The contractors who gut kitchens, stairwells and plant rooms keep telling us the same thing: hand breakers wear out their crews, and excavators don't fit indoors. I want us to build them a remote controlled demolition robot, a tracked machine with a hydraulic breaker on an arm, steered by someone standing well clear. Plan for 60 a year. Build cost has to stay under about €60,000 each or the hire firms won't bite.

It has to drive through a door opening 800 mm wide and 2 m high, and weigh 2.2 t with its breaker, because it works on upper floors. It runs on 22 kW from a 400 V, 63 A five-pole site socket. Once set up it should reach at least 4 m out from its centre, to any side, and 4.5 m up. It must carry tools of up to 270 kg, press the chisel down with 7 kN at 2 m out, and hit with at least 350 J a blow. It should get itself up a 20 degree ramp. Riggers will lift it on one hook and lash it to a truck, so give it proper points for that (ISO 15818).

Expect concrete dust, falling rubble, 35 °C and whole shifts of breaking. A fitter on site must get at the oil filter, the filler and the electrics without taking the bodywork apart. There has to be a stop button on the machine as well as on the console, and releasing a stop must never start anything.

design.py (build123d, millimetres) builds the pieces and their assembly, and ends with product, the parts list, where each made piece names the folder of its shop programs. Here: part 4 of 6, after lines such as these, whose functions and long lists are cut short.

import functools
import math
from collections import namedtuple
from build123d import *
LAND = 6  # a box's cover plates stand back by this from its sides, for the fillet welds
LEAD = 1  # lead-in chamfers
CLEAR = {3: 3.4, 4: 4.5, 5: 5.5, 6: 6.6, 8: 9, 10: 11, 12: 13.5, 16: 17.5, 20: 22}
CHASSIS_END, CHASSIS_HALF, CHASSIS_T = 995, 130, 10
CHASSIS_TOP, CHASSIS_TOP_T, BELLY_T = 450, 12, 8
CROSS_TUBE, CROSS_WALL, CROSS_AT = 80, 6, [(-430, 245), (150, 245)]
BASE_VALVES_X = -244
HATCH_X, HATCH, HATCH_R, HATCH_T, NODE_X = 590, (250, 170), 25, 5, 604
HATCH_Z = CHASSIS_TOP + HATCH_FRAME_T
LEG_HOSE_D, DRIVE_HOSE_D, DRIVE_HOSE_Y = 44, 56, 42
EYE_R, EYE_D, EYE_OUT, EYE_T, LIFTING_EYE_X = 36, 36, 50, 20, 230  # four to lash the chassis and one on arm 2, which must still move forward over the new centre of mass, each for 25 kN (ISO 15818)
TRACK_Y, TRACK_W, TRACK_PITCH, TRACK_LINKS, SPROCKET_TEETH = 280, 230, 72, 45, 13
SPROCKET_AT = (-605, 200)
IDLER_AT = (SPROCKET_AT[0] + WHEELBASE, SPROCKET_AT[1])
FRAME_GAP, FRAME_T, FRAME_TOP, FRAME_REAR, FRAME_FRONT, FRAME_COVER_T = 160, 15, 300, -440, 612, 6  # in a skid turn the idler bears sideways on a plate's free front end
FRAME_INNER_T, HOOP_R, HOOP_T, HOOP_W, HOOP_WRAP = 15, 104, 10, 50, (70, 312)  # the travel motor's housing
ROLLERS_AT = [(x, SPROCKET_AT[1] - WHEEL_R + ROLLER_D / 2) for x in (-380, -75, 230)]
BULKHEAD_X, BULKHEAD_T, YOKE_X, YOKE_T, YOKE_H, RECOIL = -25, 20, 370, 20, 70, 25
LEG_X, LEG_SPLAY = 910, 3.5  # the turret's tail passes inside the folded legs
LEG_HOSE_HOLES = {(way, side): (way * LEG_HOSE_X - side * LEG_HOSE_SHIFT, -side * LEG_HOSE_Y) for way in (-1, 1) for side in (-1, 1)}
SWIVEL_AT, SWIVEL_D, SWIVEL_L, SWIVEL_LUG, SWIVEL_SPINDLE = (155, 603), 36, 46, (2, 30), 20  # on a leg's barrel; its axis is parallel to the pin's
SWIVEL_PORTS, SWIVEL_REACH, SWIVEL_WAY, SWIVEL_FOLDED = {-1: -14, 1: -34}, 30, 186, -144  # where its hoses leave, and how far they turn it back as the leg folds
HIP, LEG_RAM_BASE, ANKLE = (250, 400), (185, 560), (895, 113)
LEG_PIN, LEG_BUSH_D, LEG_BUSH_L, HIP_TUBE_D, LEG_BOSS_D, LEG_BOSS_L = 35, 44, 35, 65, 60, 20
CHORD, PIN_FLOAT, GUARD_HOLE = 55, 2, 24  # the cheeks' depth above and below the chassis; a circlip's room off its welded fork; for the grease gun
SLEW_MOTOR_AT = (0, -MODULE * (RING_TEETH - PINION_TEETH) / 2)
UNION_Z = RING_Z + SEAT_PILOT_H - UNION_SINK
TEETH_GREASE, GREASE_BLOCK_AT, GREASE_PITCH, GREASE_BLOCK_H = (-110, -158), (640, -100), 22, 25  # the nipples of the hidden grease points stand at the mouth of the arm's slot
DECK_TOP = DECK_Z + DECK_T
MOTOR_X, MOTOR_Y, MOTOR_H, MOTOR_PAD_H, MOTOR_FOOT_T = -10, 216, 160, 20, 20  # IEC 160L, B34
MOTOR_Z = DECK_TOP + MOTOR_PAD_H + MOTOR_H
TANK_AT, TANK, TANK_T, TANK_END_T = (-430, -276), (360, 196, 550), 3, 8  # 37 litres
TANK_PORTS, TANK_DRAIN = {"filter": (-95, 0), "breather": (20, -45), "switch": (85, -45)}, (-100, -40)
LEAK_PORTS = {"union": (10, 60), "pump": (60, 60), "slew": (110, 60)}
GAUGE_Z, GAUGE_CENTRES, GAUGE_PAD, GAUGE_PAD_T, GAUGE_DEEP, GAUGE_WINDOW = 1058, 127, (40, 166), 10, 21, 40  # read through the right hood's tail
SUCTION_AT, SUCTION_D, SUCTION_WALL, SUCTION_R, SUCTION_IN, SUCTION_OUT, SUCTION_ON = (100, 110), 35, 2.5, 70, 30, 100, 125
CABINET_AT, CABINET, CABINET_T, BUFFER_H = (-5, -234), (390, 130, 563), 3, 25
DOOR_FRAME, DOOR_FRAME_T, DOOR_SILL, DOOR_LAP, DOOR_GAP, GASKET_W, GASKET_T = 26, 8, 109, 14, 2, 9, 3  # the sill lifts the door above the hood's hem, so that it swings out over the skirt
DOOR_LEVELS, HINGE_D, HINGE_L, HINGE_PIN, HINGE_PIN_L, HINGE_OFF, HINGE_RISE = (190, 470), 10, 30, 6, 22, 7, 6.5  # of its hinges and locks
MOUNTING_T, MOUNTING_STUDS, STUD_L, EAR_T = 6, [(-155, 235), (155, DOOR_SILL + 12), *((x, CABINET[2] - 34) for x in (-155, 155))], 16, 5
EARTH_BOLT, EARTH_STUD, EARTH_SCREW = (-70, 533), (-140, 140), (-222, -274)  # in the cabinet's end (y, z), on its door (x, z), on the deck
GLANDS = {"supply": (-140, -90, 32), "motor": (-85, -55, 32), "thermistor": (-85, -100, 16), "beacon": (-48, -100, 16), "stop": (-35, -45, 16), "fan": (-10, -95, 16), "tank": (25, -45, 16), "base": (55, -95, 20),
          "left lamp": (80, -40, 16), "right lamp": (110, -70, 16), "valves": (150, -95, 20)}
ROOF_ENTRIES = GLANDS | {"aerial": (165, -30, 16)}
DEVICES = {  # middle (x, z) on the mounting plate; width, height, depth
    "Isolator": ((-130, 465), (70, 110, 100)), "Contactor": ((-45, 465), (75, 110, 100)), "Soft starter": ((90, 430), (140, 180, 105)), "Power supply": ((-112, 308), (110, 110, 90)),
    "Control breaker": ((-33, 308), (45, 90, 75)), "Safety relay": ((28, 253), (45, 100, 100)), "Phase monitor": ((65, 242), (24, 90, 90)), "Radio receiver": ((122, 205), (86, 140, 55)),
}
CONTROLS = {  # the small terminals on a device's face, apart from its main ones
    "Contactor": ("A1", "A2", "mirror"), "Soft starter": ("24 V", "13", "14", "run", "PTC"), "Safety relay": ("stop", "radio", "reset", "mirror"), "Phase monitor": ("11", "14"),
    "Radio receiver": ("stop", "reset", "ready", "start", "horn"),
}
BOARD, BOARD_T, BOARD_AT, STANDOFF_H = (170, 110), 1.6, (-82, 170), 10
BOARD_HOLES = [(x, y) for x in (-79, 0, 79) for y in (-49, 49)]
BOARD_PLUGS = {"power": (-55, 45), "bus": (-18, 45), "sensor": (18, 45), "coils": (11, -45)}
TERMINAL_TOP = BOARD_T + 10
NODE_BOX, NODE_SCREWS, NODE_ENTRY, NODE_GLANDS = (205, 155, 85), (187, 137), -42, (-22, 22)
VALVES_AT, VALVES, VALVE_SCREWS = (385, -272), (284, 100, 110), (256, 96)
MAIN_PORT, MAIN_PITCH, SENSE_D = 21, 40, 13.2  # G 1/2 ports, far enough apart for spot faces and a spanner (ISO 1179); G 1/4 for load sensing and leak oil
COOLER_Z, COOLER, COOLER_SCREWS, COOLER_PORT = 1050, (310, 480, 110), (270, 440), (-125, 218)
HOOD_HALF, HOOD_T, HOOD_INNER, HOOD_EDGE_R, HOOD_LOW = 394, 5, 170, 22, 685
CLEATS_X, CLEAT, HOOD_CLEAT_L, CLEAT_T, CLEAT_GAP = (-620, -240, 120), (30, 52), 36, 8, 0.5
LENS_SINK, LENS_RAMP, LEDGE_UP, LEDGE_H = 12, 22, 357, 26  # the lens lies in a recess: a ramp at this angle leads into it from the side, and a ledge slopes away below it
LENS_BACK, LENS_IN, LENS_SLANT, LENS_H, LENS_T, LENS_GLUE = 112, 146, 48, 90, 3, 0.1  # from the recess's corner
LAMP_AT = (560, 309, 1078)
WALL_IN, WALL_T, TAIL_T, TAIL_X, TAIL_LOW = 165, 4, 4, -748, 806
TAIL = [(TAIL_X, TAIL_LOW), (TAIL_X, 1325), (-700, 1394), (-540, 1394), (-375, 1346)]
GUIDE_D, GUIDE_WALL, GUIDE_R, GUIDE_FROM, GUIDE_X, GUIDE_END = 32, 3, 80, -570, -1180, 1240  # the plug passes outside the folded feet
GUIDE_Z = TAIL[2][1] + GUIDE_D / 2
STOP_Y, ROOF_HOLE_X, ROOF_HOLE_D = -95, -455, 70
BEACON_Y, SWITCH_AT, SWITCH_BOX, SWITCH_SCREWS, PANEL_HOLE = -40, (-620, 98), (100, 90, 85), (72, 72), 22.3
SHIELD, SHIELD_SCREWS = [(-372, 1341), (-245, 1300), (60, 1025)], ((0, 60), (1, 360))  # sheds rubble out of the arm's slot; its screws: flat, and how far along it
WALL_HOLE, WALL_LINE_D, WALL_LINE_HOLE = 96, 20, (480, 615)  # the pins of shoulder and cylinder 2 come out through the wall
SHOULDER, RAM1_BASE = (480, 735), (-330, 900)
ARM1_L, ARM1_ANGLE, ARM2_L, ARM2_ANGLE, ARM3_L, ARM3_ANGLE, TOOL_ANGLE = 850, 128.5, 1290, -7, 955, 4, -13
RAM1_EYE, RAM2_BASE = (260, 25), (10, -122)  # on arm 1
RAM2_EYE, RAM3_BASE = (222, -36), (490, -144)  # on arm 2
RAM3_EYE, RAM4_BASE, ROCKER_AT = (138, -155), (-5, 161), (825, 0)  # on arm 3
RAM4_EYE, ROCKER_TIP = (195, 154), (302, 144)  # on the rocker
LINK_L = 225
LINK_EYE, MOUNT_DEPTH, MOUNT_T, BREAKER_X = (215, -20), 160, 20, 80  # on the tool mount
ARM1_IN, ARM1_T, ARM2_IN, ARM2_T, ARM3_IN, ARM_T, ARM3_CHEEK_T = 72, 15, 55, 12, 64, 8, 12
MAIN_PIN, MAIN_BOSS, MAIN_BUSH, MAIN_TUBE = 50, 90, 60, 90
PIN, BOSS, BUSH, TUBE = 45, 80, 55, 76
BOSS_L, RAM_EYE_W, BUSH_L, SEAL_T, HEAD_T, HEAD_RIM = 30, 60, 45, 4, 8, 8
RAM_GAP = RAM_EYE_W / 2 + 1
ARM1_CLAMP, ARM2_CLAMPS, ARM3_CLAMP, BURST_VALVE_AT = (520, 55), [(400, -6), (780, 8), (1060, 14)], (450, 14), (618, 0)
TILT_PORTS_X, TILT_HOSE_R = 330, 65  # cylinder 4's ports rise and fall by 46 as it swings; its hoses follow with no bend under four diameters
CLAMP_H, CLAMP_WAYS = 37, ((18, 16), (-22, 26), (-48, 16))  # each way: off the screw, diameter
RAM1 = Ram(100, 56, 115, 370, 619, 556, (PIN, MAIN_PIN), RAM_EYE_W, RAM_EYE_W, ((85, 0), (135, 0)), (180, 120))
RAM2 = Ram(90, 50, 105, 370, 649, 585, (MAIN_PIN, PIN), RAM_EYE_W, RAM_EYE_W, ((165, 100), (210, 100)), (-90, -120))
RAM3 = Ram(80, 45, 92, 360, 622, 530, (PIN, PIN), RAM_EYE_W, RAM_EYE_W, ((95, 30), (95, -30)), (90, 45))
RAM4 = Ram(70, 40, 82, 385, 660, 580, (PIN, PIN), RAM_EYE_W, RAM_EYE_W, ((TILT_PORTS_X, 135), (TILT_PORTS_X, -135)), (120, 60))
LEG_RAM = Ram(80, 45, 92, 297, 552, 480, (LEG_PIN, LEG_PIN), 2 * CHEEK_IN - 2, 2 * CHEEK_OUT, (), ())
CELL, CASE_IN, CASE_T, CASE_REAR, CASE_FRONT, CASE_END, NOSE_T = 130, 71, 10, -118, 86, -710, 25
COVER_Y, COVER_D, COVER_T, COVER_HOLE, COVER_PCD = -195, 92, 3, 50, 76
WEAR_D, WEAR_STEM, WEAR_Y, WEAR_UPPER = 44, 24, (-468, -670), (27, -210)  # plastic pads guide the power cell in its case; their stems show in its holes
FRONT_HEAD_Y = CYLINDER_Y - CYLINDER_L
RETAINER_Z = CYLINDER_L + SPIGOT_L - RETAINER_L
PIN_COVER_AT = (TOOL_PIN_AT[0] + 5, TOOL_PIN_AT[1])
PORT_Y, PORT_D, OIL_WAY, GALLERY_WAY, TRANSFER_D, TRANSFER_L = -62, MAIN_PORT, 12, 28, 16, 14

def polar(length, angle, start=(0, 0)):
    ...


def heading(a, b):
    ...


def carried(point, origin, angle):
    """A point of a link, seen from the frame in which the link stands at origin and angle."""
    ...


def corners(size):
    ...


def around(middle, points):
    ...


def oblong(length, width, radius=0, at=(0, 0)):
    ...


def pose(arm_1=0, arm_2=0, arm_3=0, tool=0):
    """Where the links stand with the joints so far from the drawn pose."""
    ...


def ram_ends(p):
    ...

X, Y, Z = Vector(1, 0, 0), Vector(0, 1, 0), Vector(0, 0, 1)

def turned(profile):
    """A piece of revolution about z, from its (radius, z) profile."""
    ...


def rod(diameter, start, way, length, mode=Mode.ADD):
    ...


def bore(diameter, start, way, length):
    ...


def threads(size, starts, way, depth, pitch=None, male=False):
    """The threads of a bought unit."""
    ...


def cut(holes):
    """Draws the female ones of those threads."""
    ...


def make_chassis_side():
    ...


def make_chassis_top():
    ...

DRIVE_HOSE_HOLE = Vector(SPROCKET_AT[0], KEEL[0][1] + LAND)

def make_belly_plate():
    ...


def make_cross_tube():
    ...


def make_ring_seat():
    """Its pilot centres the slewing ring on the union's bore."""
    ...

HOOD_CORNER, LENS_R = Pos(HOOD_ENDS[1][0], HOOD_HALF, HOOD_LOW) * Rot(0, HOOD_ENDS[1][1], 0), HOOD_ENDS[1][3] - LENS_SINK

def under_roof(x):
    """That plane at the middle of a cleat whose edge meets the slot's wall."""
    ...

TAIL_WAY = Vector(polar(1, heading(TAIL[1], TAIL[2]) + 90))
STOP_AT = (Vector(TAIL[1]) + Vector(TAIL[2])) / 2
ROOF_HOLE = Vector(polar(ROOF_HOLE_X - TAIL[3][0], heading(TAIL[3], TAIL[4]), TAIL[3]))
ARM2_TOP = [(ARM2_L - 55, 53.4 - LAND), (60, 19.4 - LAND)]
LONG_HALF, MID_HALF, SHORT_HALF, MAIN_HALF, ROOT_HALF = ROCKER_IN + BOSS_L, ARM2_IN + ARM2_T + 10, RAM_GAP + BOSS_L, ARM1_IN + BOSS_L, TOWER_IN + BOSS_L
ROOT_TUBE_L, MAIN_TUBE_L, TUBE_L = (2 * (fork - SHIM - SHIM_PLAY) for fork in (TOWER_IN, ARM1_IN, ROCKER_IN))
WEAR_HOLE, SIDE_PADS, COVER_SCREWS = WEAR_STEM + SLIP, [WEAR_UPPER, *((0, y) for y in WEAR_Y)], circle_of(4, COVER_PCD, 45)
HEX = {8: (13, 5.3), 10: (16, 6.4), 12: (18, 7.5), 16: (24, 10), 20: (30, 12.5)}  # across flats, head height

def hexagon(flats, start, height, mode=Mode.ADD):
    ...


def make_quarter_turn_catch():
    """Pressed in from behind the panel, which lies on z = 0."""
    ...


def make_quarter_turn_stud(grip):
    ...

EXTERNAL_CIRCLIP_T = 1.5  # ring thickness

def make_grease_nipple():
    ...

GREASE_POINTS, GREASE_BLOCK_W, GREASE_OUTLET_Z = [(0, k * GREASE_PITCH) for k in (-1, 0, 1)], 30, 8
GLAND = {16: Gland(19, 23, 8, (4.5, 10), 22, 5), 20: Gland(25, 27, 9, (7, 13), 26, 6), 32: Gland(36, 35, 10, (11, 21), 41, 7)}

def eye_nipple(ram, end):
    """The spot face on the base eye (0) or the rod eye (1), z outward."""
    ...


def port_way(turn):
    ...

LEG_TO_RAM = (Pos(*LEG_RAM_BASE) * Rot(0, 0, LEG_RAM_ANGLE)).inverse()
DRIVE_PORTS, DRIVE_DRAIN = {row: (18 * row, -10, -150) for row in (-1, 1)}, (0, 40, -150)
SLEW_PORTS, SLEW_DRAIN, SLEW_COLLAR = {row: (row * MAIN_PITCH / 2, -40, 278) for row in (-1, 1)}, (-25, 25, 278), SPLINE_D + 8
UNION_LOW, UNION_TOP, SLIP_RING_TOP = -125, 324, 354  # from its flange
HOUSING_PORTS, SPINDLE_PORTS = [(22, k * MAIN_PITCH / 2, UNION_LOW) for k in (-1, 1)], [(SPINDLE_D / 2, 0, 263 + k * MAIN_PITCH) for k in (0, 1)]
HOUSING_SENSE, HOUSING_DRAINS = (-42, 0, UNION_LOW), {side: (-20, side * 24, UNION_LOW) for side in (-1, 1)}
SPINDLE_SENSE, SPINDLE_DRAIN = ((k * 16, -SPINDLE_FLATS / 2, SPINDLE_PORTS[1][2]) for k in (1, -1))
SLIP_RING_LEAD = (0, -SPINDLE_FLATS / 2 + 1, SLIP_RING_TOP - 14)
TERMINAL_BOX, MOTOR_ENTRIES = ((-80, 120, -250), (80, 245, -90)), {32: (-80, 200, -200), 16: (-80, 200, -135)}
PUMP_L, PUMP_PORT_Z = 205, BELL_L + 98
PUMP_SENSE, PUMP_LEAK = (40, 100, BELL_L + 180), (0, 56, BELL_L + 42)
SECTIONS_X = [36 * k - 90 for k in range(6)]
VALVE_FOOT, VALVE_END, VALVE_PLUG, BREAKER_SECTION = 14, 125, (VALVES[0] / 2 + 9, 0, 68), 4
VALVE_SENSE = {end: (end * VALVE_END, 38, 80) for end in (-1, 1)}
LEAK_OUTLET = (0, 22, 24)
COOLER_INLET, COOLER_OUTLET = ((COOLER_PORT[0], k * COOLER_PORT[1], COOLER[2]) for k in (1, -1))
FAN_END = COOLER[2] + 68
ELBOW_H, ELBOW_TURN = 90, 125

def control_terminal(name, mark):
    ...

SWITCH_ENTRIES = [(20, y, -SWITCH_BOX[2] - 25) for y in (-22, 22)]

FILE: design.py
def make_switch_handle():
    with BuildPart() as part:
        rod(20, Z * -19, Z, 20 + TAIL_T)
        rod(66, Z * (TAIL_T + 0.5), Z, 6)
        extrude(Pos(0, 0, TAIL_T + 1) * oblong(60, 14, 5), 30, dir=Z)
        for x in (-18, 18):  # for padlocks
            bore(8.5, (x, -7, TAIL_T + 20), Y, 14)
    return part.part


BEACON_DEEP = 48


def make_beacon():
    return turned([(0, -BEACON_DEEP), (10, -BEACON_DEEP), (10, -16), (11, -16), (11, 0), (15, 0), (15, 12), (12, 17), (0, 18)])


NODE_THREADS = threads(5, [(*p, 0) for p in corners(NODE_SCREWS)], -Z, 12) + threads(3, [(*p, 10 - NODE_BOX[2]) for p in BOARD_HOLES], -Z, 7)


def make_node_box():
    """A sealed die-cast box, its rim on z = 0."""
    long, wide, deep = NODE_BOX
    with BuildPart() as part:
        extrude(oblong(long, wide, 8), deep, dir=-Z)
        extrude(oblong(long - 6, wide - 6, 5), deep - 3, dir=-Z, mode=Mode.SUBTRACT)
        for p in corners(NODE_SCREWS):
            rod(15, (*p, 0), -Z, deep)
        for p in BOARD_HOLES:
            rod(7, (*p, -deep), Z, 10)
        for y in NODE_GLANDS:
            bore(20.2, (-long / 2, y, NODE_ENTRY), X, 3)
        cut(NODE_THREADS)
    return part.part


def make_aerial():
    return turned([(0, -8), (8, -8), (8, 0), (12, 0), (12, 14), (5, 24), (3, 110), (0, 110)])


def make_standoff():
    with BuildPart() as part:
        hexagon(5.5, 0, STANDOFF_H)
        rod(3, (0, 0, 0), -Z, 5)
        bore(3, (0, 0, STANDOFF_H), -Z, 7)
    return part.part


def make_work_lamp():
    with BuildPart() as part:
        extrude(oblong(50, 54, 8), 46, dir=Z)
        extrude(oblong(24, 88, 6), 4, dir=Z)
        bore(40, (0, 0, 46), -Z, 3)
        for k in (-1, 1):
            bore(CLEAR[4], (0, k * 36, 0), Z, 4)
    return part.part


EMERGENCY_STOP_D = 22  # threaded body in the hole
EMERGENCY_STOP_COLLAR = 29.5  # collar diameter
EMERGENCY_STOP_COLLAR_H = 11  # collar height
EMERGENCY_STOP_HEAD = 40  # mushroom head diameter
EMERGENCY_STOP_HEAD_H = 19  # head height
EMERGENCY_STOP_RISE = 39  # head's top above the panel, without a key
EMERGENCY_STOP_TRAVEL = 5  # travel to the latch
EMERGENCY_STOP_KEY_D = 0  # lock barrel in the head, 0 for twist release
EMERGENCY_STOP_PANEL = 2  # panel thickness that it is drawn for
EMERGENCY_STOP_MAX_PANEL = 5  # thickest panel
EMERGENCY_STOP_NUT = 29  # fixing ring diameter
EMERGENCY_STOP_NUT_H = 6  # fixing ring height
EMERGENCY_STOP_DEEP = 47  # depth behind the panel's front, without solder tabs
EMERGENCY_STOP_BLOCK_W = 10  # width of one contact block
EMERGENCY_STOP_BLOCK_L = 38  # length of the contact blocks
EMERGENCY_STOP_BLOCKS = 2  # contact blocks side by side
EMERGENCY_STOP_SCREW = 5.5  # head of a terminal screw, turned from behind (0: solder tabs)
EMERGENCY_STOP_TERM_W = 0  # solder tab's width (0: screw terminals)
EMERGENCY_STOP_TERM_T = 0  # solder tab's thickness
EMERGENCY_STOP_TERM_L = 0  # solder tab's length


def make_emergency_stop_body():
    with BuildPart() as body:
        Cylinder(EMERGENCY_STOP_COLLAR / 2, EMERGENCY_STOP_COLLAR_H, align=(Align.CENTER, Align.CENTER, Align.MIN))
        fillet(body.edges().group_by(Axis.Z)[-1], 1.2)
        Cylinder(EMERGENCY_STOP_D / 2, EMERGENCY_STOP_MAX_PANEL + EMERGENCY_STOP_NUT_H + 2, rotation=(180, 0, 0), align=(Align.CENTER, Align.CENTER, Align.MIN))
        with Locations((0, 0, EMERGENCY_STOP_COLLAR_H)):
            Cylinder(0.41 * EMERGENCY_STOP_D + 0.15, 2 * EMERGENCY_STOP_TRAVEL + 2, mode=Mode.SUBTRACT)  # the head's stem slides here
    return body.part


def make_emergency_stop_head():
    with BuildPart() as head:
        with Locations((0, 0, EMERGENCY_STOP_RISE - EMERGENCY_STOP_HEAD_H / 2)):
            Cylinder(EMERGENCY_STOP_HEAD / 2, EMERGENCY_STOP_HEAD_H)
        fillet(head.edges().group_by(Axis.Z)[-1], 0.5 * EMERGENCY_STOP_HEAD_H)
        fillet(head.edges().group_by(Axis.Z)[0], 1.5)
        with Locations((0, 0, EMERGENCY_STOP_COLLAR_H - 0.8)):
            Cylinder(0.41 * EMERGENCY_STOP_D, EMERGENCY_STOP_RISE - EMERGENCY_STOP_COLLAR_H - 2, align=(Align.CENTER, Align.CENTER, Align.MIN))
        if EMERGENCY_STOP_KEY_D:
            with Locations((0, 0, EMERGENCY_STOP_RISE - 1)):
                Cylinder(EMERGENCY_STOP_KEY_D / 2, 5, align=(Align.CENTER, Align.CENTER, Align.MIN))
            with Locations((0, 0, EMERGENCY_STOP_RISE + 4)):
                Box(2, 0.55 * EMERGENCY_STOP_KEY_D, 6, mode=Mode.SUBTRACT)  # keyway
        else:
            with BuildSketch(Plane.XY.offset(EMERGENCY_STOP_RISE)):  # arrows that show the way to turn
                for a in (0, 120, 240):
                    SlotArc(CenterArc((0, 0), 0.19 * EMERGENCY_STOP_HEAD, a, 60), 0.035 * EMERGENCY_STOP_HEAD)
                    with Locations(Location((0.19 * EMERGENCY_STOP_HEAD * math.cos(math.radians(a)), 0.19 * EMERGENCY_STOP_HEAD * math.sin(math.radians(a)), 0), (0, 0, a + 30))):
                        RegularPolygon(0.07 * EMERGENCY_STOP_HEAD, 3)
            extrude(amount=-0.7, mode=Mode.SUBTRACT)
    return head.part


def make_emergency_stop_nut():
    with BuildPart() as nut:
        with Locations((0, 0, -EMERGENCY_STOP_PANEL - EMERGENCY_STOP_NUT_H / 2)):
            Cylinder(EMERGENCY_STOP_NUT / 2, EMERGENCY_STOP_NUT_H)
            with PolarLocations(EMERGENCY_STOP_NUT / 2, 12):
                Cylinder(0.05 * EMERGENCY_STOP_NUT, EMERGENCY_STOP_NUT_H, mode=Mode.SUBTRACT)
            Cylinder(EMERGENCY_STOP_D / 2, EMERGENCY_STOP_NUT_H, mode=Mode.SUBTRACT)
    return nut.part


def make_emergency_stop_contacts():
    top = -EMERGENCY_STOP_MAX_PANEL - EMERGENCY_STOP_NUT_H - 2
    with BuildPart() as contacts:
        with Locations((0, 0, top - 3)):
            Box(EMERGENCY_STOP_COLLAR, EMERGENCY_STOP_COLLAR, 6)  # coupling on the body's end
        fillet(contacts.edges().filter_by(Axis.Z), 2)
        with Locations((0, 0, (top - 6 - EMERGENCY_STOP_DEEP) / 2)):
            with GridLocations(EMERGENCY_STOP_BLOCK_W, 0, EMERGENCY_STOP_BLOCKS, 1):
                Box(EMERGENCY_STOP_BLOCK_W - 0.3, EMERGENCY_STOP_BLOCK_L, EMERGENCY_STOP_DEEP + top - 6)
        if EMERGENCY_STOP_SCREW:
            with GridLocations(EMERGENCY_STOP_BLOCK_W, EMERGENCY_STOP_BLOCK_L, EMERGENCY_STOP_BLOCKS, 2):
                with Locations((0, 0, 8 - EMERGENCY_STOP_DEEP)):
                    Box(4.5, 12, 4.5, mode=Mode.SUBTRACT)  # the wire goes in at the block's end
            with GridLocations(EMERGENCY_STOP_BLOCK_W, EMERGENCY_STOP_BLOCK_L - 10, EMERGENCY_STOP_BLOCKS, 2):
                with Locations((0, 0, -EMERGENCY_STOP_DEEP)):
                    Cylinder(EMERGENCY_STOP_SCREW / 2 + 0.5, 6, mode=Mode.SUBTRACT)
                with Locations((0, 0, 2.2 - EMERGENCY_STOP_DEEP)):
                    Cylinder(EMERGENCY_STOP_SCREW / 2, 2.4)  # terminal screw, sunk
                with Locations((0, 0, 1 - EMERGENCY_STOP_DEEP)):
                    Box(EMERGENCY_STOP_SCREW, 1, 1.6, mode=Mode.SUBTRACT)
        else:
            with Locations((0, 0, -EMERGENCY_STOP_DEEP - EMERGENCY_STOP_TERM_L / 2)):
                with GridLocations(EMERGENCY_STOP_BLOCK_W, EMERGENCY_STOP_BLOCK_L - 1.6 * EMERGENCY_STOP_TERM_W, EMERGENCY_STOP_BLOCKS, 2):
                    Box(EMERGENCY_STOP_TERM_W, EMERGENCY_STOP_TERM_T, EMERGENCY_STOP_TERM_L)
    return contacts.part


PLUG_ENTRY = 14


def make_plug():
    """IEC 60309, 63 A, five poles; its M32 entry is screwed onto the guide, whose end is at z = 0."""
    return turned([(0, -20), (12, -20), (12, 0), (GUIDE_D / 2, 0), (GUIDE_D / 2, PLUG_ENTRY), (26, PLUG_ENTRY), (28, -10), (40, -60), (40, -120), (55, -120), (55, -145), (35, -145), (35, -200), (31, -200), (31, -140), (0, -140)])


# ---------------------------------------------------------------- where things stand
Mount = namedtuple("Mount", "body frame unit")
Copy = namedtuple("Copy", "name piece body unit role place")
COPIES = []
HERE, FLIP, SIDE = Location(), Rot(0, 180, 0), Plane.XZ.location  # SIDE: x forward, y up, z to the machine's right


def on(body, frame=HERE, unit=""):
    return [Mount(body, frame, unit)]


def each(body, frames):
    """One mount for each leg, track or wheel; a * in the body's name stands for the unit's."""
    return [Mount(body.replace("*", unit), frame, unit) for unit, frame in frames.items()]


def fit(piece, shape, mounts, *places, role=""):
    """Copies of a piece at these places on each mount."""
    out = []
    for mount in mounts:
        for place in places or [HERE]:
            COPIES.append(Copy(f"{piece}-{sum(c.piece == piece for c in COPIES) + 1}", piece, mount.body, mount.unit, role or piece, mount.frame * place))
            out.append(COPIES[-1].place * shape)
    return out


def link(origin, angle):
    return SIDE * Pos(*origin) * Rot(0, 0, angle)


def pair(inner, thickness, at=(0, 0)):
    return [Pos(*at, inner), Pos(*at, -inner - thickness)]


def outward(z, at=(0, 0)):
    return [Pos(*at, z), Pos(*at, -z) * FLIP]


def over(points, z, turn=HERE):
    return [Pos(*p, z) * turn for p in points]


def facing(point, way, x_dir=None):
    return Plane(point, x_dir=x_dir, z_dir=way).location


SIDES = {"right": -1, "left": 1}
TRACKS = {name: SIDE * Pos(0, 0, -side * TRACK_Y) for name, side in SIDES.items()}
wheel = lambda name, at: TRACKS[name] * Pos(*at) * (FLIP if name == "left" else HERE)
SPROCKETS = {name: wheel(name, SPROCKET_AT) for name in SIDES}
IDLERS = {f"{name} idler": wheel(name, IDLER_AT) for name in SIDES}
ROLLERS = {f"{name} roller {k}": wheel(name, at) for name in SIDES for k, at in enumerate(ROLLERS_AT, 1)}
FRAME_FACES = [Pos(0, 0, FRAME_GAP / 2 + FRAME_T), Pos(0, 0, -FRAME_GAP / 2 - FRAME_INNER_T) * FLIP]
ALONG_FRAME = facing((0, IDLER_AT[1], 0), X, -Z)
TENSIONERS = {name: frame * ALONG_FRAME * Pos(0, 0, BULKHEAD_X) * Rot(0, 0, 90 + 90 * SIDES[name]) for name, frame in TRACKS.items()}
LEG_ENDS = {f"{end} {name}": (way, side) for end, way in (("front", 1), ("rear", -1)) for name, side in SIDES.items()}
LEGS = {name: facing((way * LEG_X, 0, 0), (out := Vector(way * math.sin(math.radians(LEG_SPLAY)), side * math.cos(math.radians(LEG_SPLAY)))).cross(Z), out) for name, (way, side) in LEG_ENDS.items()}
LEG_RAMS = {name: frame * LEG_TO_RAM.inverse() for name, frame in LEGS.items()}
SWIVELS = {name: frame * Pos(*SWIVEL_AT) * Rot(0, 0, SWIVEL_WAY) for name, frame in LEGS.items()}
LEVEL = Rot(-90, 0, 0)  # lays a plan flat in a side view
CLIP_AT = PIN_FLOAT + EXTERNAL_CIRCLIP_T + 0.05

POSE = pose()
ARM1, ARM2, ARM3, ROCKER, PUSH_LINK, TOOL = (link(*p) for p in POSE)
BREAKER = TOOL * Pos(BREAKER_X, -MOUNT_DEPTH)
RAMS = {str(k): (ram, link(a, heading(a, b)), math.dist(a, b) - ram.closed) for k, (ram, (a, b)) in enumerate(zip((RAM1, RAM2, RAM3, RAM4), ram_ends(POSE)), 1)}
RAMS["3"] = (RAM3, RAMS["3"][1] * Rot(180, 0, 0), RAMS["3"][2])  # its guard hangs below
LEG_RAM_OUT = math.dist(LEG_RAM_BASE, ANKLE) - LEG_RAM.closed

Pivot = namedtuple("Pivot", "body frame fork pin half boss")  # body, fork: what the pin is fast in
PIVOTS = {
    "shoulder": Pivot("turret", link(SHOULDER, 0), "Tower", MAIN_PIN, ROOT_HALF, "Main"),
    "elbow": Pivot("arm 1", ARM1 * Pos(ARM1_L, 0), "Arm 1 side", MAIN_PIN, MAIN_HALF, "Main"),
    "knuckle": Pivot("arm 3", ARM3, "Arm 3 cheek", MAIN_PIN, MAIN_HALF, "Main"),
    "base 1": Pivot("turret", link(RAM1_BASE, 0), "Ram lug", PIN, SHORT_HALF, "Short"),
    "eye 1": Pivot("arm 1", ARM1 * Pos(*RAM1_EYE), "Arm 1 side", MAIN_PIN, MAIN_HALF, "Ram"),
    "base 2": Pivot("arm 1", ARM1 * Pos(*RAM2_BASE), "Arm 1 side", MAIN_PIN, MAIN_HALF, "Ram"),
    "eye 2": Pivot("arm 2", ARM2 * Pos(*RAM2_EYE), "Arm 2 side", PIN, MID_HALF, "Mid"),
    "base 3": Pivot("arm 2", ARM2 * Pos(*RAM3_BASE), "Arm 2 side", PIN, MID_HALF, "Mid"),
    "eye 3": Pivot("arm 3", ARM3 * Pos(*RAM3_EYE), "Arm 3 cheek", PIN, LONG_HALF, "Long"),
    "base 4": Pivot("arm 3", ARM3 * Pos(*RAM4_BASE), "Arm 3 cheek", PIN, LONG_HALF, "Long"),
    "eye 4": Pivot("rocker", ROCKER * Pos(*RAM4_EYE), "Rocker", PIN, LONG_HALF, "Long"),
    "rocker root": Pivot("rocker", ROCKER, "Rocker", PIN, LONG_HALF, "Short"),
    "rocker tip": Pivot("rocker", ROCKER * Pos(*ROCKER_TIP), "Rocker", PIN, LONG_HALF, "Short"),
    "wrist": Pivot("tool", TOOL, "Mount ear", PIN, LONG_HALF, "Short"),
    "link eye": Pivot("tool", TOOL * Pos(*LINK_EYE), "Mount ear", PIN, LONG_HALF, "Short"),
}
BOSS_LENGTHS = {"Main": BOSS_L, "Short": BOSS_L, "Mid": MID_HALF - RAM_GAP, "Long": LONG_HALF - RAM_GAP, "Ram": MAIN_HALF - RAM_GAP}
TUBES = {  # body, place, bushes' bore, length
    "shoulder": ("arm 1", ARM1, MAIN_PIN, ROOT_TUBE_L), "elbow": ("arm 2", ARM2, MAIN_PIN, MAIN_TUBE_L), "knuckle": ("arm 2", ARM2 * Pos(ARM2_L, 0), MAIN_PIN, MAIN_TUBE_L),
    "rocker root": ("arm 3", ARM3 * Pos(*ROCKER_AT), PIN, TUBE_L), "wrist": ("arm 3", ARM3 * Pos(ARM3_L, 0), PIN, TUBE_L), "rocker tip": ("push link", PUSH_LINK, PIN, TUBE_L), "link eye": ("push link", PUSH_LINK * Pos(LINK_L, 0), PIN, TUBE_L),
}


def pivots(place=lambda p: HERE, **kind):
    return [Mount(p.body, p.frame * place(p), name) for name, p in PIVOTS.items() if all(getattr(p, k) == v for k, v in kind.items())]


def bosses(kind, turn):
    return pivots(lambda p: turn * Pos(0, 0, p.half - BOSS_LENGTHS[kind]), boss=kind)


def tubes(pin, inset, turns=(HERE, FLIP), length=None):
    """Mounts so far inside each end of the pivot tubes."""
    return [Mount(body, frame * turn * Pos(0, 0, long / 2 - inset), name) for name, (body, frame, size, long) in TUBES.items() if size == pin and length in (None, long) for turn in turns]


def barrel(k):
    return on(f"barrel {k}", RAMS[k][1], k)


def piston_rod(k):
    return on(f"rod {k}", RAMS[k][1] * Pos(RAMS[k][2], 0), k)


def cleat(x, side):
    """On the roof's inner face, square to the slot's wall."""
    plane = under_roof(x)
    o, u, n = plane.origin - plane.z_dir * CLEAT_GAP, plane.x_dir, plane.z_dir
    return facing((o.X, side * o.Y, o.Z), (n.X, side * n.Y, n.Z), (u.X, 0, u.Z))


POWER = facing((MOTOR_X, MOTOR_Y, MOTOR_Z), X, Y)
SLEW_DRIVE = Pos(*SLEW_MOTOR_AT, DECK_TOP)
PINION = SLEW_DRIVE * Rot(0, 0, -90)
TANK_BASE = Pos(*TANK_AT, DECK_TOP)
TANK_TOP = TANK_BASE * Pos(0, 0, TANK[2] + 2 * TANK_END_T)
SUCTION = TANK_BASE * Pos(SUCTION_AT[0], TANK[1] / 2, TANK_END_T + SUCTION_AT[1])
CABINET_BASE = Pos(*CABINET_AT, DECK_TOP + BUFFER_H + CABINET_T)
PANEL_FACE, CABINET_FRONT = (CABINET_BASE * facing((0, -deep, 0), -Y, X) for deep in (CABINET_T + MOUNTING_T, CABINET[1]))
DOOR_FACE = CABINET_FRONT * Pos(0, 0, DOOR_FRAME_T + DOOR_GAP)  # the door's inner face
HINGES = [Pos(-CABINET[0] / 2 - HINGE_OFF, -CABINET[1] - DOOR_FRAME_T - HINGE_RISE, z) for z in DOOR_LEVELS]
EARTH_FACE = CABINET_BASE * facing((-CABINET[0] / 2, *EARTH_BOLT), -X, Y)
NODE = Pos(NODE_X, 0, HATCH_Z)
NODE_ENTRIES = [facing((-NODE_BOX[0] / 2, y, NODE_ENTRY), -X, Y) for y in NODE_GLANDS]
PIN_COVER_FACE = BREAKER * Pos(*PIN_COVER_AT, -CASE_IN - CASE_T) * Rot(0, 0, -90) * FLIP
COOLER_FACE = facing((TAIL_X + TAIL_T, 0, COOLER_Z), X, Y)
STOP = SIDE * facing(STOP_AT - Z * STOP_Y, TAIL_WAY, Z)
BEACON = SIDE * facing(STOP_AT - Z * BEACON_Y, TAIL_WAY, Z)
SWITCH, UNION, GREASE_BLOCK = Pos(*SWITCH_AT, TAIL[2][1] - TAIL_T), Pos(0, 0, UNION_Z), Pos(*GREASE_BLOCK_AT, DECK_TOP)
GAUGE = facing((TANK_AT[0] - TANK[0] / 2, TANK_AT[1], GAUGE_Z), -X, -Y)
ARM_VALVES, BASE_VALVES = Pos(*VALVES_AT, DECK_TOP), Pos(BASE_VALVES_X, 0, CHASSIS_TOP - CHASSIS_TOP_T) * Rot(180, 0, 0)
EYE_WAY, SHIELD_WAY = heading(*ARM2_TOP[::-1]), (SIDE * Pos(*polar(1, heading(SHIELD[2], SHIELD[1])))).position
LIFTING_EYE = ARM2 * Pos(*polar(LIFTING_EYE_X - ARM2_TOP[1][0], EYE_WAY, ARM2_TOP[1])) * Rot(0, 0, EYE_WAY) * Rot(0, 90, 0) * Pos(0, 0, -EYE_T / 2)
LASHING_EYES = [Pos(way * (CHASSIS_END - LAND), CHASSIS_TOP - CHASSIS_TOP_T - EYE_R) * Rot(0, 0, -90 * way) * p for way in (1, -1) for p in pair(CHASSIS_HALF - CHASSIS_T - EYE_T, EYE_T)]
LAMPS = {name: facing((LAMP_AT[0], 0, LAMP_AT[2]), X, Y * side) for name, side in SIDES.items()}
LENSES = {name: Pos(0, (side - 1) * HOOD_HALF) * HOOD_CORNER * Pos(0, 0, LEDGE_UP + 2 + LENS_H / 2) for name, side in SIDES.items()}
CELL_AXIS = BREAKER * LEVEL  # z up along the chisel, x forward
RETAINER, CASE_COVER = CELL_AXIS * Pos(0, 0, FRONT_HEAD_Y + RETAINER_Z), BREAKER * facing((CASE_REAR - CASE_T, COVER_Y, 0), -X, Y)
WEAR_PADS = [*(p * FLIP for at in SIDE_PADS for p in outward(CASE_IN, at)), *(facing((side * CASE_IN, y, 0), X * -side) for side in (-1, 1) for y in WEAR_Y)]
CLAMPS = [("arm 1", ARM1 * Pos(*ARM1_CLAMP), ARM1_IN + ARM1_T), *(("arm 2", ARM2 * Pos(*p), ARM2_IN + ARM2_T) for p in ARM2_CLAMPS), ("arm 3", ARM3 * Pos(*ARM3_CLAMP), ARM3_IN + ARM_T)]


def clamp_mounts():
    return [Mount(body, frame * place, "") for body, frame, z in CLAMPS for place in outward(z)]


def on_roof(entries, size, z, turn=HERE):
    """The places of that size among the cabinet's entries."""
    return over([(x, y) for x, y, d in entries.values() if d == size], z, turn)


# ---------------------------------------------------------------- hoses and cables
def via(body, frame, *points):
    """Corners of a run on one body; a fourth number is that bend's radius."""
    return [(body, (frame * Pos(*tuple(p)[:3])).position, (*p, 0)[3]) for p in points]


def mouth(body, frame, at, way, reach):
    """A port or terminal, and the first corner straight out of it."""
    return via(body, frame, at, Vector(at) + Vector(way) * reach)


def run(diameter, finish, *stretches, arch_to=None):
    """A hose or cable round its corners; the first bend on a new body is the one that flexes. arch_to: a mouth that it reaches from its last corner in one free arch."""
    nodes = [n for s in stretches for n in s]
    ways = [(b[1] - a[1]).normalized() for a, b in zip(nodes, nodes[1:])]
    marks = [(nodes[0][0], nodes[0][1], ways[0])]
    for (before, *_), (body, corner, radius), a, b in zip(nodes, nodes[1:], ways, ways[1:]):
        radius, half = radius or BEND * diameter, math.radians(a.get_angle(b)) / 2
        crown = [(body, corner + (b - a).normalized() * radius * (1 / math.cos(half) - 1), (a + b).normalized())] if half > 0.5 and body == before else []
        marks += [(before, corner - a * radius * math.tan(half), a), *crown, (body, corner + b * radius * math.tan(half), b)]
    marks.append((nodes[-1][0], nodes[-1][1], ways[-1]))
    if arch_to:
        (body, port, _), (_, ahead, _) = arch_to
        marks.append((body, port, (port - ahead).normalized()))
    marks = [m for m, ahead in zip(marks, marks[1:]) if (ahead[1] - m[1]).length > 1] + marks[-1:]
    return {"d": diameter, "finish": finish, "through": [[body, [round(v, 1) for v in p], [round(v, 3) for v in w]] for body, p, w in marks]}


BEND, HOSE, RED_HOSE, PIPE = 3.2, "black rubber", "#6e161a rubber", "zinc steel"


def on_turret(*points):
    return via("turret", HERE, *points)


def on_base(*points):
    return via("base", HERE, *points)


def valve_port(body, x, y, height):
    """Out of a port of that body's valve block, to that height; x and y from the block's middle."""
    frame, up = (ARM_VALVES, 1) if body == "turret" else (BASE_VALVES, -1)
    return mouth(body, frame, (x, up * y, VALVES[2]), Z, up * (height - frame.position.Z) - VALVES[2])


def ram_port(k, port, reach, radius=0):
    """The last corner, with its bend's radius, and the port."""
    ram, frame, _ = RAMS[k]
    x, turn = ram.ports[port]
    face = X * x + port_way(turn) * (ram.tube / 2 + 16)
    return via(f"barrel {k}", frame, (*(face + port_way(turn) * reach), radius), face)


def shoulder_loop(section, row, y, radius, drop, top):
    """From a valve down to the deck, then forward and back up along arm 1: the loop opens as the arm leans out. Those for the left side cross between the webs and cylinder 1."""
    (x, z), half = carried(LOOP_AT, SHOULDER, ARM1_ANGLE), math.radians(ARM1_ANGLE / 2)
    right = [(*drop, top), (*drop, z - radius), (x - 55, y, z - radius)]
    left = [(x - radius, drop[1], top), (x - radius, -75, OVER_WEBS), (x - radius, y, OVER_WEBS), (x - radius, y, z - radius, radius)]
    return [*valve_port("turret", SECTIONS_X[section], 24 * row, top), *on_turret(*(left if y > 0 else right)), *via("arm 1", HERE, (x + radius * math.tan(half), y, z - radius, radius))]


LOOP_AT, ELBOW_LOOPS, OVER_WEBS = (123, 186), (122, 98, 72), 830


def up_the_arm(way, side):
    """As far as the first clamp on arm 2. Ways: 0 cylinder 4, 1 breaker, 2 cylinder 3."""
    offset, radius, loop = CLAMP_WAYS[way][0], 58 + 25 * way, ELBOW_LOOPS[way]
    z1, z2 = (-side * (half + CLAMP_H / 2) for half in (ARM1_IN + ARM1_T, ARM2_IN + ARM2_T))
    (x1, y1), (x2, y2), lead = ARM1_CLAMP, ARM2_CLAMPS[0], loop * math.tan(math.radians(ARM1_ANGLE - ARM2_ANGLE) / 2)
    return [*shoulder_loop(3 + way, -side, -z1, radius, (150 - 30 * way, -205), 800 + 35 * way + 55 * (side + 1)),
            *via("arm 1", ARM1, (340, LOOP_AT[1] - radius, z1), (x1 - 55, y1 + offset, z1), (x1 + 60, y1 + offset, z1), (ARM1_L - 90, loop, z1)),
            *via("arm 2", ARM2, (-lead, loop, z1, loop), (150, loop, z1), (x2 - 65, y2 + offset, z2))]


def along_arm_2(way, side, first=0):
    z = -side * (ARM2_IN + ARM2_T + CLAMP_H / 2)
    return via("arm 2", ARM2, *((x + k, y + CLAMP_WAYS[way][0], z) for x, y in ARM2_CLAMPS for k in (-30, 30)))[first:]


def arm_hoses(side):
    s, z2, z3 = -side, -side * (ARM2_IN + ARM2_T + CLAMP_H / 2), -side * (ARM3_IN + ARM_T + CLAMP_H / 2)
    tilt, breaker = along_arm_2(0, side), along_arm_2(1, side)
    (x, y), valve, (upper, _, lower) = ARM3_CLAMP, BURST_VALVE_AT[0] - 22, (ARM3_CLAMP[1] + w[0] for w in CLAMP_WAYS)
    elbow = BREAKER * Pos(0, PORT_Y, s * (CELL / 2 + ELBOW_H)) * Rot(0, 0, ELBOW_TURN)
    return [
        run(16, HOSE, up_the_arm(0, side), tilt[:1]), run(16, PIPE, tilt),
        run(16, HOSE, tilt[-1:], via("arm 2", ARM2, (1180, 32, s * 104)), via("arm 3", ARM3, (95, -520, s * 190, 190), (338, upper, s * 116), (x - 16, upper, z3))),  # it hangs under the heel, and slackens as arm 3 folds
        run(16, PIPE, via("arm 3", ARM3, (x - 16, upper, z3), (valve, upper, z3))),
        run(16, RED_HOSE, via("arm 3", ARM3, (valve, lower, z3), (x - 22, lower, z3), (RAM4_BASE[0] + TILT_PORTS_X, lower, s * 100, TILT_HOSE_R)), ram_port("4", side > 0, 82, TILT_HOSE_R)),
        run(26, HOSE, up_the_arm(1, side), breaker[1:]),
        run(26, RED_HOSE, breaker[-1:], via("arm 2", ARM2, (1135, -8, s * 90)), via("arm 3", HERE, (1390, side * 175, 745, 300), (1740, side * 190, 810, 360)), via("tool", HERE, (2030, side * 185, 1215, 130)), mouth("tool", elbow, (30, 0, 0), X, 100)[::-1]),
        run(16, HOSE, up_the_arm(2, side), via("arm 2", ARM2, (620, -54, s * 84), (700, -190, s * 105)), via("barrel 3", RAMS["3"][1], (190, 110, -s * 70)), ram_port("3", side < 0, 62)),
    ]


def leg_hose(unit, section, row):
    """It arches over the chassis to the swivel, which turns with it: from end to end of the leg's range no bend in that arch is tighter than R85."""
    (way, side), (rise, y) = LEG_ENDS[unit], LEG_HOSE_HOLES[LEG_ENDS[unit]]
    lane, x = y - side * 8 * row, BASE_VALVES_X + SECTIONS_X[section]
    low = 207 + 15 * section if way > 0 else 272
    past_tube = [(x + 110, lane, low), (-30, lane, low), (95, lane, 305), (380, lane, 362)] if way > 0 else [(x - 70, lane, low), (-390, lane, 325), (-520, lane, 366)]
    return run(13, HOSE, valve_port("base", SECTIONS_X[section], 24 * row, low), on_base(*past_tube, (rise, lane, 364, 70), (rise, lane, CHASSIS_TOP)),
               arch_to=mouth(f"{unit} swivel", SWIVELS[unit], (SWIVEL_REACH, 0, SWIVEL_PORTS[row]), X, 10))

def travel_hose(unit, section, row):
    side, x = SIDES[unit], DRIVE_HOSE_HOLE.X + 9 * row
    y = side * (DRIVE_HOSE_Y - 5)
    return run(16, HOSE, valve_port("base", SECTIONS_X[section], 24 * row, 240), on_base((-300, y + 18 + 9 * row if side > 0 else y - 18 + 9 * row, 240), (x, y, 446 - 8 * row), (x, y, 290)),
               mouth("base", SPROCKETS[unit], DRIVE_PORTS[-side * row], -Z, TRACK_Y - 150 - abs(y))[::-1])


def travel_drain(unit):
    side = SIDES[unit]
    y, lane = side * (DRIVE_HOSE_Y + 15), side * 111
    return run(10, HOSE, mouth("base", UNION, HOUSING_DRAINS[side], -Z, 55), on_base((-60, lane, 299), (-400, lane, 310), (-520, lane, 395), (DRIVE_HOSE_HOLE.X, y, 395)),
               mouth("base", SPROCKETS[unit], DRIVE_DRAIN, -Z, TRACK_Y - 150 - abs(y))[::-1])


def grease_lines():
    """From the block to the shoulder, to cylinder 1's base and to the slewing ring's teeth."""
    z, head = DECK_TOP + GREASE_OUTLET_Z, mouth("turret", PIVOTS["shoulder"].frame, (0, 0, ROOT_HALF + HEAD_T), Z, 32)
    eye = mouth("barrel 1", RAMS["1"][1] * eye_nipple(RAM1, 0).location, (0, 0, 0), Z, 70)
    outlet = lambda k: mouth("turret", GREASE_BLOCK, (-GREASE_BLOCK_W / 2, GREASE_POINTS[k][1], GREASE_OUTLET_Z), -X, 15)
    (x, high), out = WALL_LINE_HOLE, -ROOT_HALF - HEAD_T - 32
    return [
        run(6, HOSE, outlet(0), on_turret((570, -150, high), (x, -150, high), (x, out, high)), head[::-1]),
        run(6, HOSE, outlet(1), on_turret((575, -156, z), (260, -156, z - 4), (90, -72, z - 4), (-90, -72, z + 20), (*TEETH_GREASE, z + 20), (*TEETH_GREASE, DECK_TOP))),
        run(6, HOSE, outlet(2), on_turret((600, -120, z), (570, -148, z), (260, -148, z - 4), (90, -62, z - 4), (-440, -100, z - 4), (-440, -100, RAM1_BASE[1] - 4, 40)), eye[::-1]),
    ]


def hoses():
    cooler, port = lambda p, reach: mouth("turret", COOLER_FACE, p, Z, reach), MAIN_PITCH / 2
    tank = lambda name, reach: mouth("turret", TANK_TOP * Pos(*LEAK_PORTS[name]), LEAK_OUTLET, Y, reach)[::-1]
    return [
        run(42, HOSE, via("turret", SUCTION, (SUCTION_ON, SUCTION_OUT, 0), (SUCTION_ON + 45, SUCTION_OUT, 0)), on_turret((-80, -70, 708), (95, -70, 708)), mouth("turret", POWER, (-75, 0, PUMP_PORT_Z), -X, 208)[::-1]),
        run(26, HOSE, mouth("turret", POWER, (-30, 61, PUMP_PORT_Z), Y, 194), on_turret((-80, 210, 1040), (-80, -205, 1040), (300, -205, 1075)), valve_port("turret", VALVE_END, port, 1075)[::-1]),
        run(26, HOSE, valve_port("turret", VALVE_END, -port, 1120), on_turret((200, -205, 1120), (-115, -205, 1120), (-270, -125, 1120), (-440, -125, 1120)), cooler(COOLER_INLET, 94)[::-1]),
        run(26, HOSE, cooler(COOLER_OUTLET, 109), mouth("turret", TANK_TOP * Pos(*TANK_PORTS["filter"]), (0, 45, 33), Y, 106)[::-1]),
        # leak oil: from the pump, the slew motor and, through the union, the travel motors, each straight to the tank
        run(16, HOSE, mouth("turret", POWER, PUMP_LEAK, Y, 310), tank("pump", 407)),
        run(10, HOSE, mouth("turret", SLEW_DRIVE, SLEW_DRAIN, Z, 110), on_turret((-320, -100, 990)), tank("slew", 105)),
        run(10, HOSE, mouth("turret", UNION, SPINDLE_DRAIN, -Y, 45), on_turret((-16, -74, 945), (-420, -85, 965)), tank("union", 105)),
        *(travel_drain(unit) for unit in SIDES),
        # load sensing: from the base's block through the union to the arm's block, and on to the pump
        run(8, HOSE, mouth("base", BASE_VALVES, VALVE_SENSE[1], Y, 32), on_base((-100, -70, 290), (-42, 0, 290)), via("base", UNION, HOUSING_SENSE)),
        run(8, HOSE, mouth("turret", UNION, SPINDLE_SENSE, -Y, 40), on_turret((75, -85, 790), (90, -160, 730)), mouth("turret", ARM_VALVES, VALVE_SENSE[-1], Y, 55)[::-1]),
        run(8, HOSE, mouth("turret", ARM_VALVES, VALVE_SENSE[1], Y, 40), on_turret((510, -194, 1030), (330, -190, 1100), (-115, -185, 1085), (-115, 253, 1085)), mouth("turret", POWER, PUMP_SENSE, Y, 200)[::-1]),
        *(run(22, HOSE, mouth("turret", UNION, p, X, 73), on_turret((118, -130 - 20 * k, 775 + 30 * k)), valve_port("turret", -VALVE_END, port - MAIN_PITCH * k, 785 + 30 * k)[::-1]) for k, p in enumerate(SPINDLE_PORTS)),
        *(run(22, HOSE, mouth("base", UNION, p, -Z, 105), valve_port("base", VALVE_END, p[1], UNION_Z + UNION_LOW - 105)[::-1]) for p in HOUSING_PORTS),
        *(run(16, HOSE, valve_port("turret", SECTIONS_X[0], 24 * row, 1010 - 12 * row), on_turret((215, -212, 1010 - 12 * row)), mouth("turret", SLEW_DRIVE, SLEW_PORTS[row], Z, 142 - 12 * row)[::-1]) for row in (-1, 1)),
        *(run(18, HOSE, valve_port("turret", SECTIONS_X[1], 24 * row, 1045), on_turret((200, -203 + 10 * row, 1070), (-125, -203 + 10 * row, 1075), (-220 + 25 * row, -120, 1065)), ram_port("1", row > 0, 80)) for row in (-1, 1)),
        *(run(16, HOSE, shoulder_loop(2, row, -132, 70 + 12 * row, (165 - 10 * row, -218), 775), via("arm 1", ARM1, (212 + 22 * row, LOOP_AT[1] - 70 - 12 * row, 132)), ram_port("2", row > 0, 65)) for row in (-1, 1)),
        *(h for side in (-1, 1) for h in arm_hoses(side)),
        *(travel_hose(unit, 4 + k, row) for k, unit in enumerate(SIDES) for row in (-1, 1)),
        *(leg_hose(unit, k, row) for k, unit in enumerate(sorted(LEGS)) for row in (-1, 1)),
        *grease_lines(),
    ]


GLAND_END, GREEN_YELLOW = CABINET[2] - 5, "#9bb81e"


def gland(name, height):
    """From inside the cabinet up through a gland, to that height."""
    x, y, _ = GLANDS[name]
    return mouth("turret", CABINET_BASE, (x, y, GLAND_END), Z, height - CABINET_BASE.position.Z - GLAND_END)


def wire(diameter, colour, *ends):
    """A core in the cabinet, led across in front of the devices. An end is an entry in the roof, the earth bolt, a plug of the board, (device, top or bottom, main terminal) or (device, control terminal)."""
    lane, out, legs = CABINET[1] - 12, BEND * diameter + 2, []
    for end in ends:
        if end in BOARD_PLUGS:
            x, y = around(BOARD_AT, [BOARD_PLUGS[end]])[0]
            legs.append([(x, y, STANDOFF_H + TERMINAL_TOP), (x, y, lane)])
            continue
        if end[0] in CONTROLS and len(end) == 2:
            (u, v), (x, y, z) = DEVICES[end[0]][0], control_terminal(*end)
            legs.append([(u + x, v + y, z), (u + x, v + y, lane)])
            continue
        if end == "earth":
            x, y, z = 20 - CABINET[0] / 2, EARTH_BOLT[1], -EARTH_BOLT[0] - CABINET_T - MOUNTING_T
            legs.append([(x, y, z), (x + out, y, z), (x + out, y, lane)])
            continue
        if end in ROOF_ENTRIES:
            x, y, z, way = ROOF_ENTRIES[end][0], GLAND_END, -ROOF_ENTRIES[end][1] - CABINET_T - MOUNTING_T, -1
        else:
            ((x, y), (wide, high, deep)), way = DEVICES[end[0]], end[1]
            x, y, z = x + end[2] * wide / 3.4, y + way * high / 2, deep / 2
        legs.append([(x, y, z), (x, y + way * out, z), (x, y + way * out, lane)])
    if math.dist(legs[0][-1], legs[1][-1]) < 2 * out and len(legs[0]) == len(legs[1]):  # close together: straight across
        legs = [leg[:2] for leg in legs]
    return run(diameter, f"{colour} plastic", via("turret", PANEL_FACE, *legs[0], *legs[1][::-1]))


# Rails: 400 V three-phase, 50 A, from the plug through the lockable main switch on the roof, then isolator, contactor and soft starter, to the pump motor (41 A; cable 4 x 10 mm2).
#   The site's socket has the 30 mA earth-fault breaker. The control breaker (4 A) feeds power supply and phase monitor. Only these use the main terminals of contactor and starter.
#   Earth: from the plug to the cabinet's earth bolt, and from there to motor and door, and by a strap past the rubber buffers to the deck.
#   24 V, 20 A, in four fused outputs: radio, starter and beacon; fan (7.5 A); lamps (0.8 A); through the safety relay for the contactor's coil and the valve boards (7.5 A fuse on each).
# Stop button and the radio's two stop channels: safety relay, which drops the contactor's coil (A1, A2) and the valves' 24 V, so the spools centre and the brakes close.
#   It closes again only on the console's reset, and only if the contactor's mirror contact shows it open. Releasing the stop button starts nothing.
# Start, three-wire: the safety relay's 24 V passes the tank switch and the phase monitor (11, 14). From there it feeds the receiver's ready input and start contact, and the
#   starter's running contact (13, 14). A second command from the console sounds the beacon, then closes the start contact for one second; the running contact holds the run input.
#   Hot or low oil, a lost phase, an overload or a stop breaks that hold, and the console shows it. The motor then stands until a new, warned start.
#   The motor's thermistors go to the starter's PTC input.
# Cabinet board: the coils (0.8 A) of the arm block: slew, cylinders 1 to 4, breaker; and that block's pressure sensor. Base board: 12 coils for tracks and legs; its 24 V and CAN pass the slip ring.
#   CAN runs from the cabinet board past the receiver to the base board; each board ends it in 120 ohms.
#   The slip ring's encoder is on it too: the cabinet board stops the slew 180 degrees either way from straight ahead, and allows none without the encoder's signal.
#   Each board regulates every spool's current by a shunt, and cuts its coils' 24 V by a second switch if a current is not the one asked for.
def leads():
    terminal = lambda plug: via("base", NODE, (*BOARD_PLUGS[plug], 10 - NODE_BOX[2] + TERMINAL_TOP), (*BOARD_PLUGS[plug], NODE_ENTRY, 18))
    inside = lambda k, plug: terminal(plug) + mouth("base", NODE * NODE_ENTRIES[k], (0, 0, -GLAND[20].thread), -Z, 15)[::-1]
    outside = lambda k: mouth("base", NODE * NODE_ENTRIES[k], (0, 0, -GLAND[20].thread), Z, 90)
    motor = lambda size, reach: mouth("turret", POWER, Vector(MOTOR_ENTRIES[size]) + X * GLAND[size].thread, -X, reach)[::-1]
    lamp = lambda side: on_turret((LAMP_AT[0] - 90, side * LAMP_AT[1], LAMP_AT[2]), (LAMP_AT[0] + WALL_T, side * LAMP_AT[1], LAMP_AT[2]))
    hole = (SIDE * Pos(ROOF_HOLE)).position
    return [
        run(21, HOSE, on_turret((GUIDE_X, 0, GUIDE_END - 20), (GUIDE_X, 0, GUIDE_Z, GUIDE_R), (hole.X + 12, 0, GUIDE_Z), (hole.X + 12, 0, 1210)), mouth("turret", SWITCH, SWITCH_ENTRIES[0], -Z, 70)[::-1]),
        run(21, HOSE, mouth("turret", SWITCH, SWITCH_ENTRIES[1], -Z, 68), on_turret((-440, 120, 1212), (-345, -150, 1228)), gland("supply", 1305)[::-1]),
        run(20, HOSE, gland("motor", 1365), on_turret((-262, -205, 1205), (-255, -100, 1190), (-210, 24, 1160)), motor(32, 122)),
        run(5, HOSE, gland("thermistor", 1230), on_turret((-165, -248, 1205), (-185, -200, 1170), (-185, 60, 1130)), motor(16, 60)),
        run(7, HOSE, gland("stop", 1262), on_turret((-70, -205, 1298), (-345, -205, 1292), (-385, -195, 1243), (-385, -135, 1243), (-450, -95, 1310)), mouth("turret", STOP, (0, 0, -EMERGENCY_STOP_DEEP), -Z, 45)[::-1]),
        run(6, HOSE, gland("beacon", 1240), on_turret((-58, -250, 1275), (-90, -195, 1290), (-335, -195, 1285), (-372, -195, 1243), (-372, -125, 1248), (-420, -50, 1310)), mouth("turret", BEACON, (0, 0, -BEACON_DEEP), -Z, 45)[::-1]),
        run(7, HOSE, gland("fan", 1235), on_turret((-15, -215, 1235), (-205, -182, 1170), (-290, -40, 1150)), mouth("turret", COOLER_FACE, (0, 0, FAN_END), Z, 60)[::-1]),
        run(6, HOSE, gland("tank", 1232), on_turret((15, -358, 1232), (-250, -358, 1232)), mouth("turret", TANK_TOP * Pos(*TANK_PORTS["switch"]), (0, 0, 40), Z, 36)[::-1]),
        run(9, HOSE, gland("base", 1262), on_turret((50, -180, 1262), (45, -180, 990), (10, -72, 940)), mouth("turret", UNION, SLIP_RING_LEAD, -Y, 44)[::-1]),
        run(9, HOSE, mouth("base", UNION, (-10, 0, UNION_LOW), -Z, 44), on_base((200, -22, 316)), outside(0)[::-1]),
        run(6, HOSE, inside(0, "power")), run(6, HOSE, inside(1, "coils")),
        run(4, "grey plastic", terminal("power"), terminal("bus")[::-1]),  # the CAN pair of that cable
        run(11, HOSE, outside(1), on_base((200, 40, 305), (-20, 58, 300)), mouth("base", BASE_VALVES, VALVE_PLUG, Z, 75)[::-1]),
        run(11, HOSE, gland("valves", 1250), on_turret((240, -350, 1250), (540, -340, 950)), mouth("turret", ARM_VALVES, VALVE_PLUG, Z, 120)[::-1]),
        run(5, HOSE, gland("right lamp", 1232), on_turret((260, -305, 1232)), lamp(-1)),
        run(5, HOSE, gland("left lamp", 1232), on_turret((0, -220, 1215), (-165, -190, 1150), (-165, 220, 1130)), lamp(1)),
        run(6, f"{GREEN_YELLOW} plastic", mouth("turret", EARTH_FACE, (0, 0, HEX[8][1]), Z, 22), mouth("turret", HERE, (*EARTH_SCREW, DECK_TOP + HEX[8][1]), Z, 60)[::-1]),
        run(4, f"{GREEN_YELLOW} plastic", via("turret", EARTH_FACE, (0, 8, -8), (0, EARTH_BOLT[1] - EARTH_STUD[1], -8)), mouth("turret", DOOR_FACE, (*EARTH_STUD, -STUD_L), -Z, 45)[::-1]),
        *(wire(5, GREEN_YELLOW, "earth", core) for core in ("supply", "motor")),
        *(wire(5, colour, a, b) for k, colour in enumerate(("brown", "black", "grey"), -1) for a, b in (
            ("supply", ("Isolator", 1, k)), (("Isolator", -1, k), ("Contactor", 1, k)), (("Contactor", -1, k), ("Soft starter", 1, k)), (("Soft starter", -1, k), "motor"))),
        *(wire(4, "grey", a, b) for a, b in (
            (("Isolator", -1, 0), ("Control breaker", 1, 0)), (("Control breaker", -1, 0), ("Power supply", 1, 0)), (("Control breaker", -1, 1), ("Phase monitor", 1, 0)), ("aerial", ("Radio receiver", 1, 1)),
            (("Power supply", -1, 1), ("Safety relay", -1, -1)), (("Power supply", -1, 0), ("Radio receiver", -1, 0)), *((("Power supply", -1, -1), load) for load in ("fan", "left lamp", "right lamp")),
            (("Safety relay", -1, 0), "power"), (("Radio receiver", -1, -1), "bus"), (("Safety relay", -1, 1), "base"), (("Radio receiver", -1, -1), "base"), ("coils", "valves"), ("sensor", "valves"))),
        *(wire(3, "blue", a, b) for a, b in (
            ("stop", ("Safety relay", "stop")), (("Radio receiver", "stop"), ("Safety relay", "radio")), (("Radio receiver", "reset"), ("Safety relay", "reset")),
            (("Safety relay", 1, -1), ("Contactor", "A1")), (("Contactor", "A2"), ("Power supply", -1, 1)), (("Contactor", "mirror"), ("Safety relay", "mirror")),
            (("Power supply", -1, 0), ("Soft starter", "24 V")), (("Safety relay", 1, 0), "tank"), ("tank", ("Phase monitor", "11")), (("Phase monitor", "14"), ("Radio receiver", "ready")),
            (("Phase monitor", "14"), ("Soft starter", "13")), (("Radio receiver", "start"), ("Soft starter", "run")), (("Soft starter", "14"), ("Soft starter", "run")),
            ("thermistor", ("Soft starter", "PTC")), (("Radio receiver", "horn"), "beacon"), ("beacon", ("Power supply", -1, 1)))),
    ]


if __name__ == "__main__":
    base, turret, tool = on("base"), on("turret"), on("tool", BREAKER)
    base_side, turret_side, cell = on("base", SIDE), on("turret", SIDE), on("tool", CELL_AXIS)
    arm_1, arm_2, arm_3 = on("arm 1", ARM1), on("arm 2", ARM2), on("arm 3", ARM3)
    frames, yokes, idlers = each("base", TRACKS), each("* yoke", TRACKS), each("*", IDLERS)
    rollers, idler_axles = each("*", ROLLERS), [Mount(f"{u} yoke", IDLERS[f"{u} idler"], f"{u} idler") for u in SIDES]
    brackets, legs, feet, guards = each("base", LEGS), each("* leg", LEGS), each("* foot", LEGS), each("* barrel", LEGS)
    tank, tank_top, cabinet, panel, power = on("turret", TANK_BASE), on("turret", TANK_TOP), on("turret", CABINET_BASE), on("turret", PANEL_FACE), on("turret", POWER)
    door, nipple = on("turret", DOOR_FACE), make_grease_nipple()
    catch, long_stud = make_quarter_turn_catch(), make_quarter_turn_stud(HOOD_T + CLEAT_T)
    roof, bush_in, seal_in = CABINET[2] + CABINET_T, LEAD + SEAL_T + LEG_BUSH_L, LEAD + SEAL_T
    roof_planes, pin_heads = [cleat(x, side) for side in (-1, 1) for x in CLEATS_X], pivots(lambda p: Pos(0, 0, p.half + HEAD_T))
    ram_eyes = [m._replace(frame=m.frame * eye_nipple(RAMS[k][0], end).location) for k in RAMS for end, m in enumerate(barrel(k) + piston_rod(k))]
    assembly = Compound(children=[
        # chassis
        *fit("Chassis side", make_chassis_side(), base_side, *pair(CHASSIS_HALF - CHASSIS_T, CHASSIS_T)),  # Chassis side
        *fit("Chassis top", make_chassis_top(), base, Pos(0, 0, CHASSIS_TOP - CHASSIS_TOP_T)),  # Chassis top
        *fit("Belly plate", make_belly_plate(), base_side),  # Belly plate
        *fit("Cross tube", make_cross_tube(), base_side, *over(CROSS_AT, 0)),  # Cross tube
        *fit("Ring seat", make_ring_seat(), base, Pos(0, 0, CHASSIS_TOP)),  # Ring seat
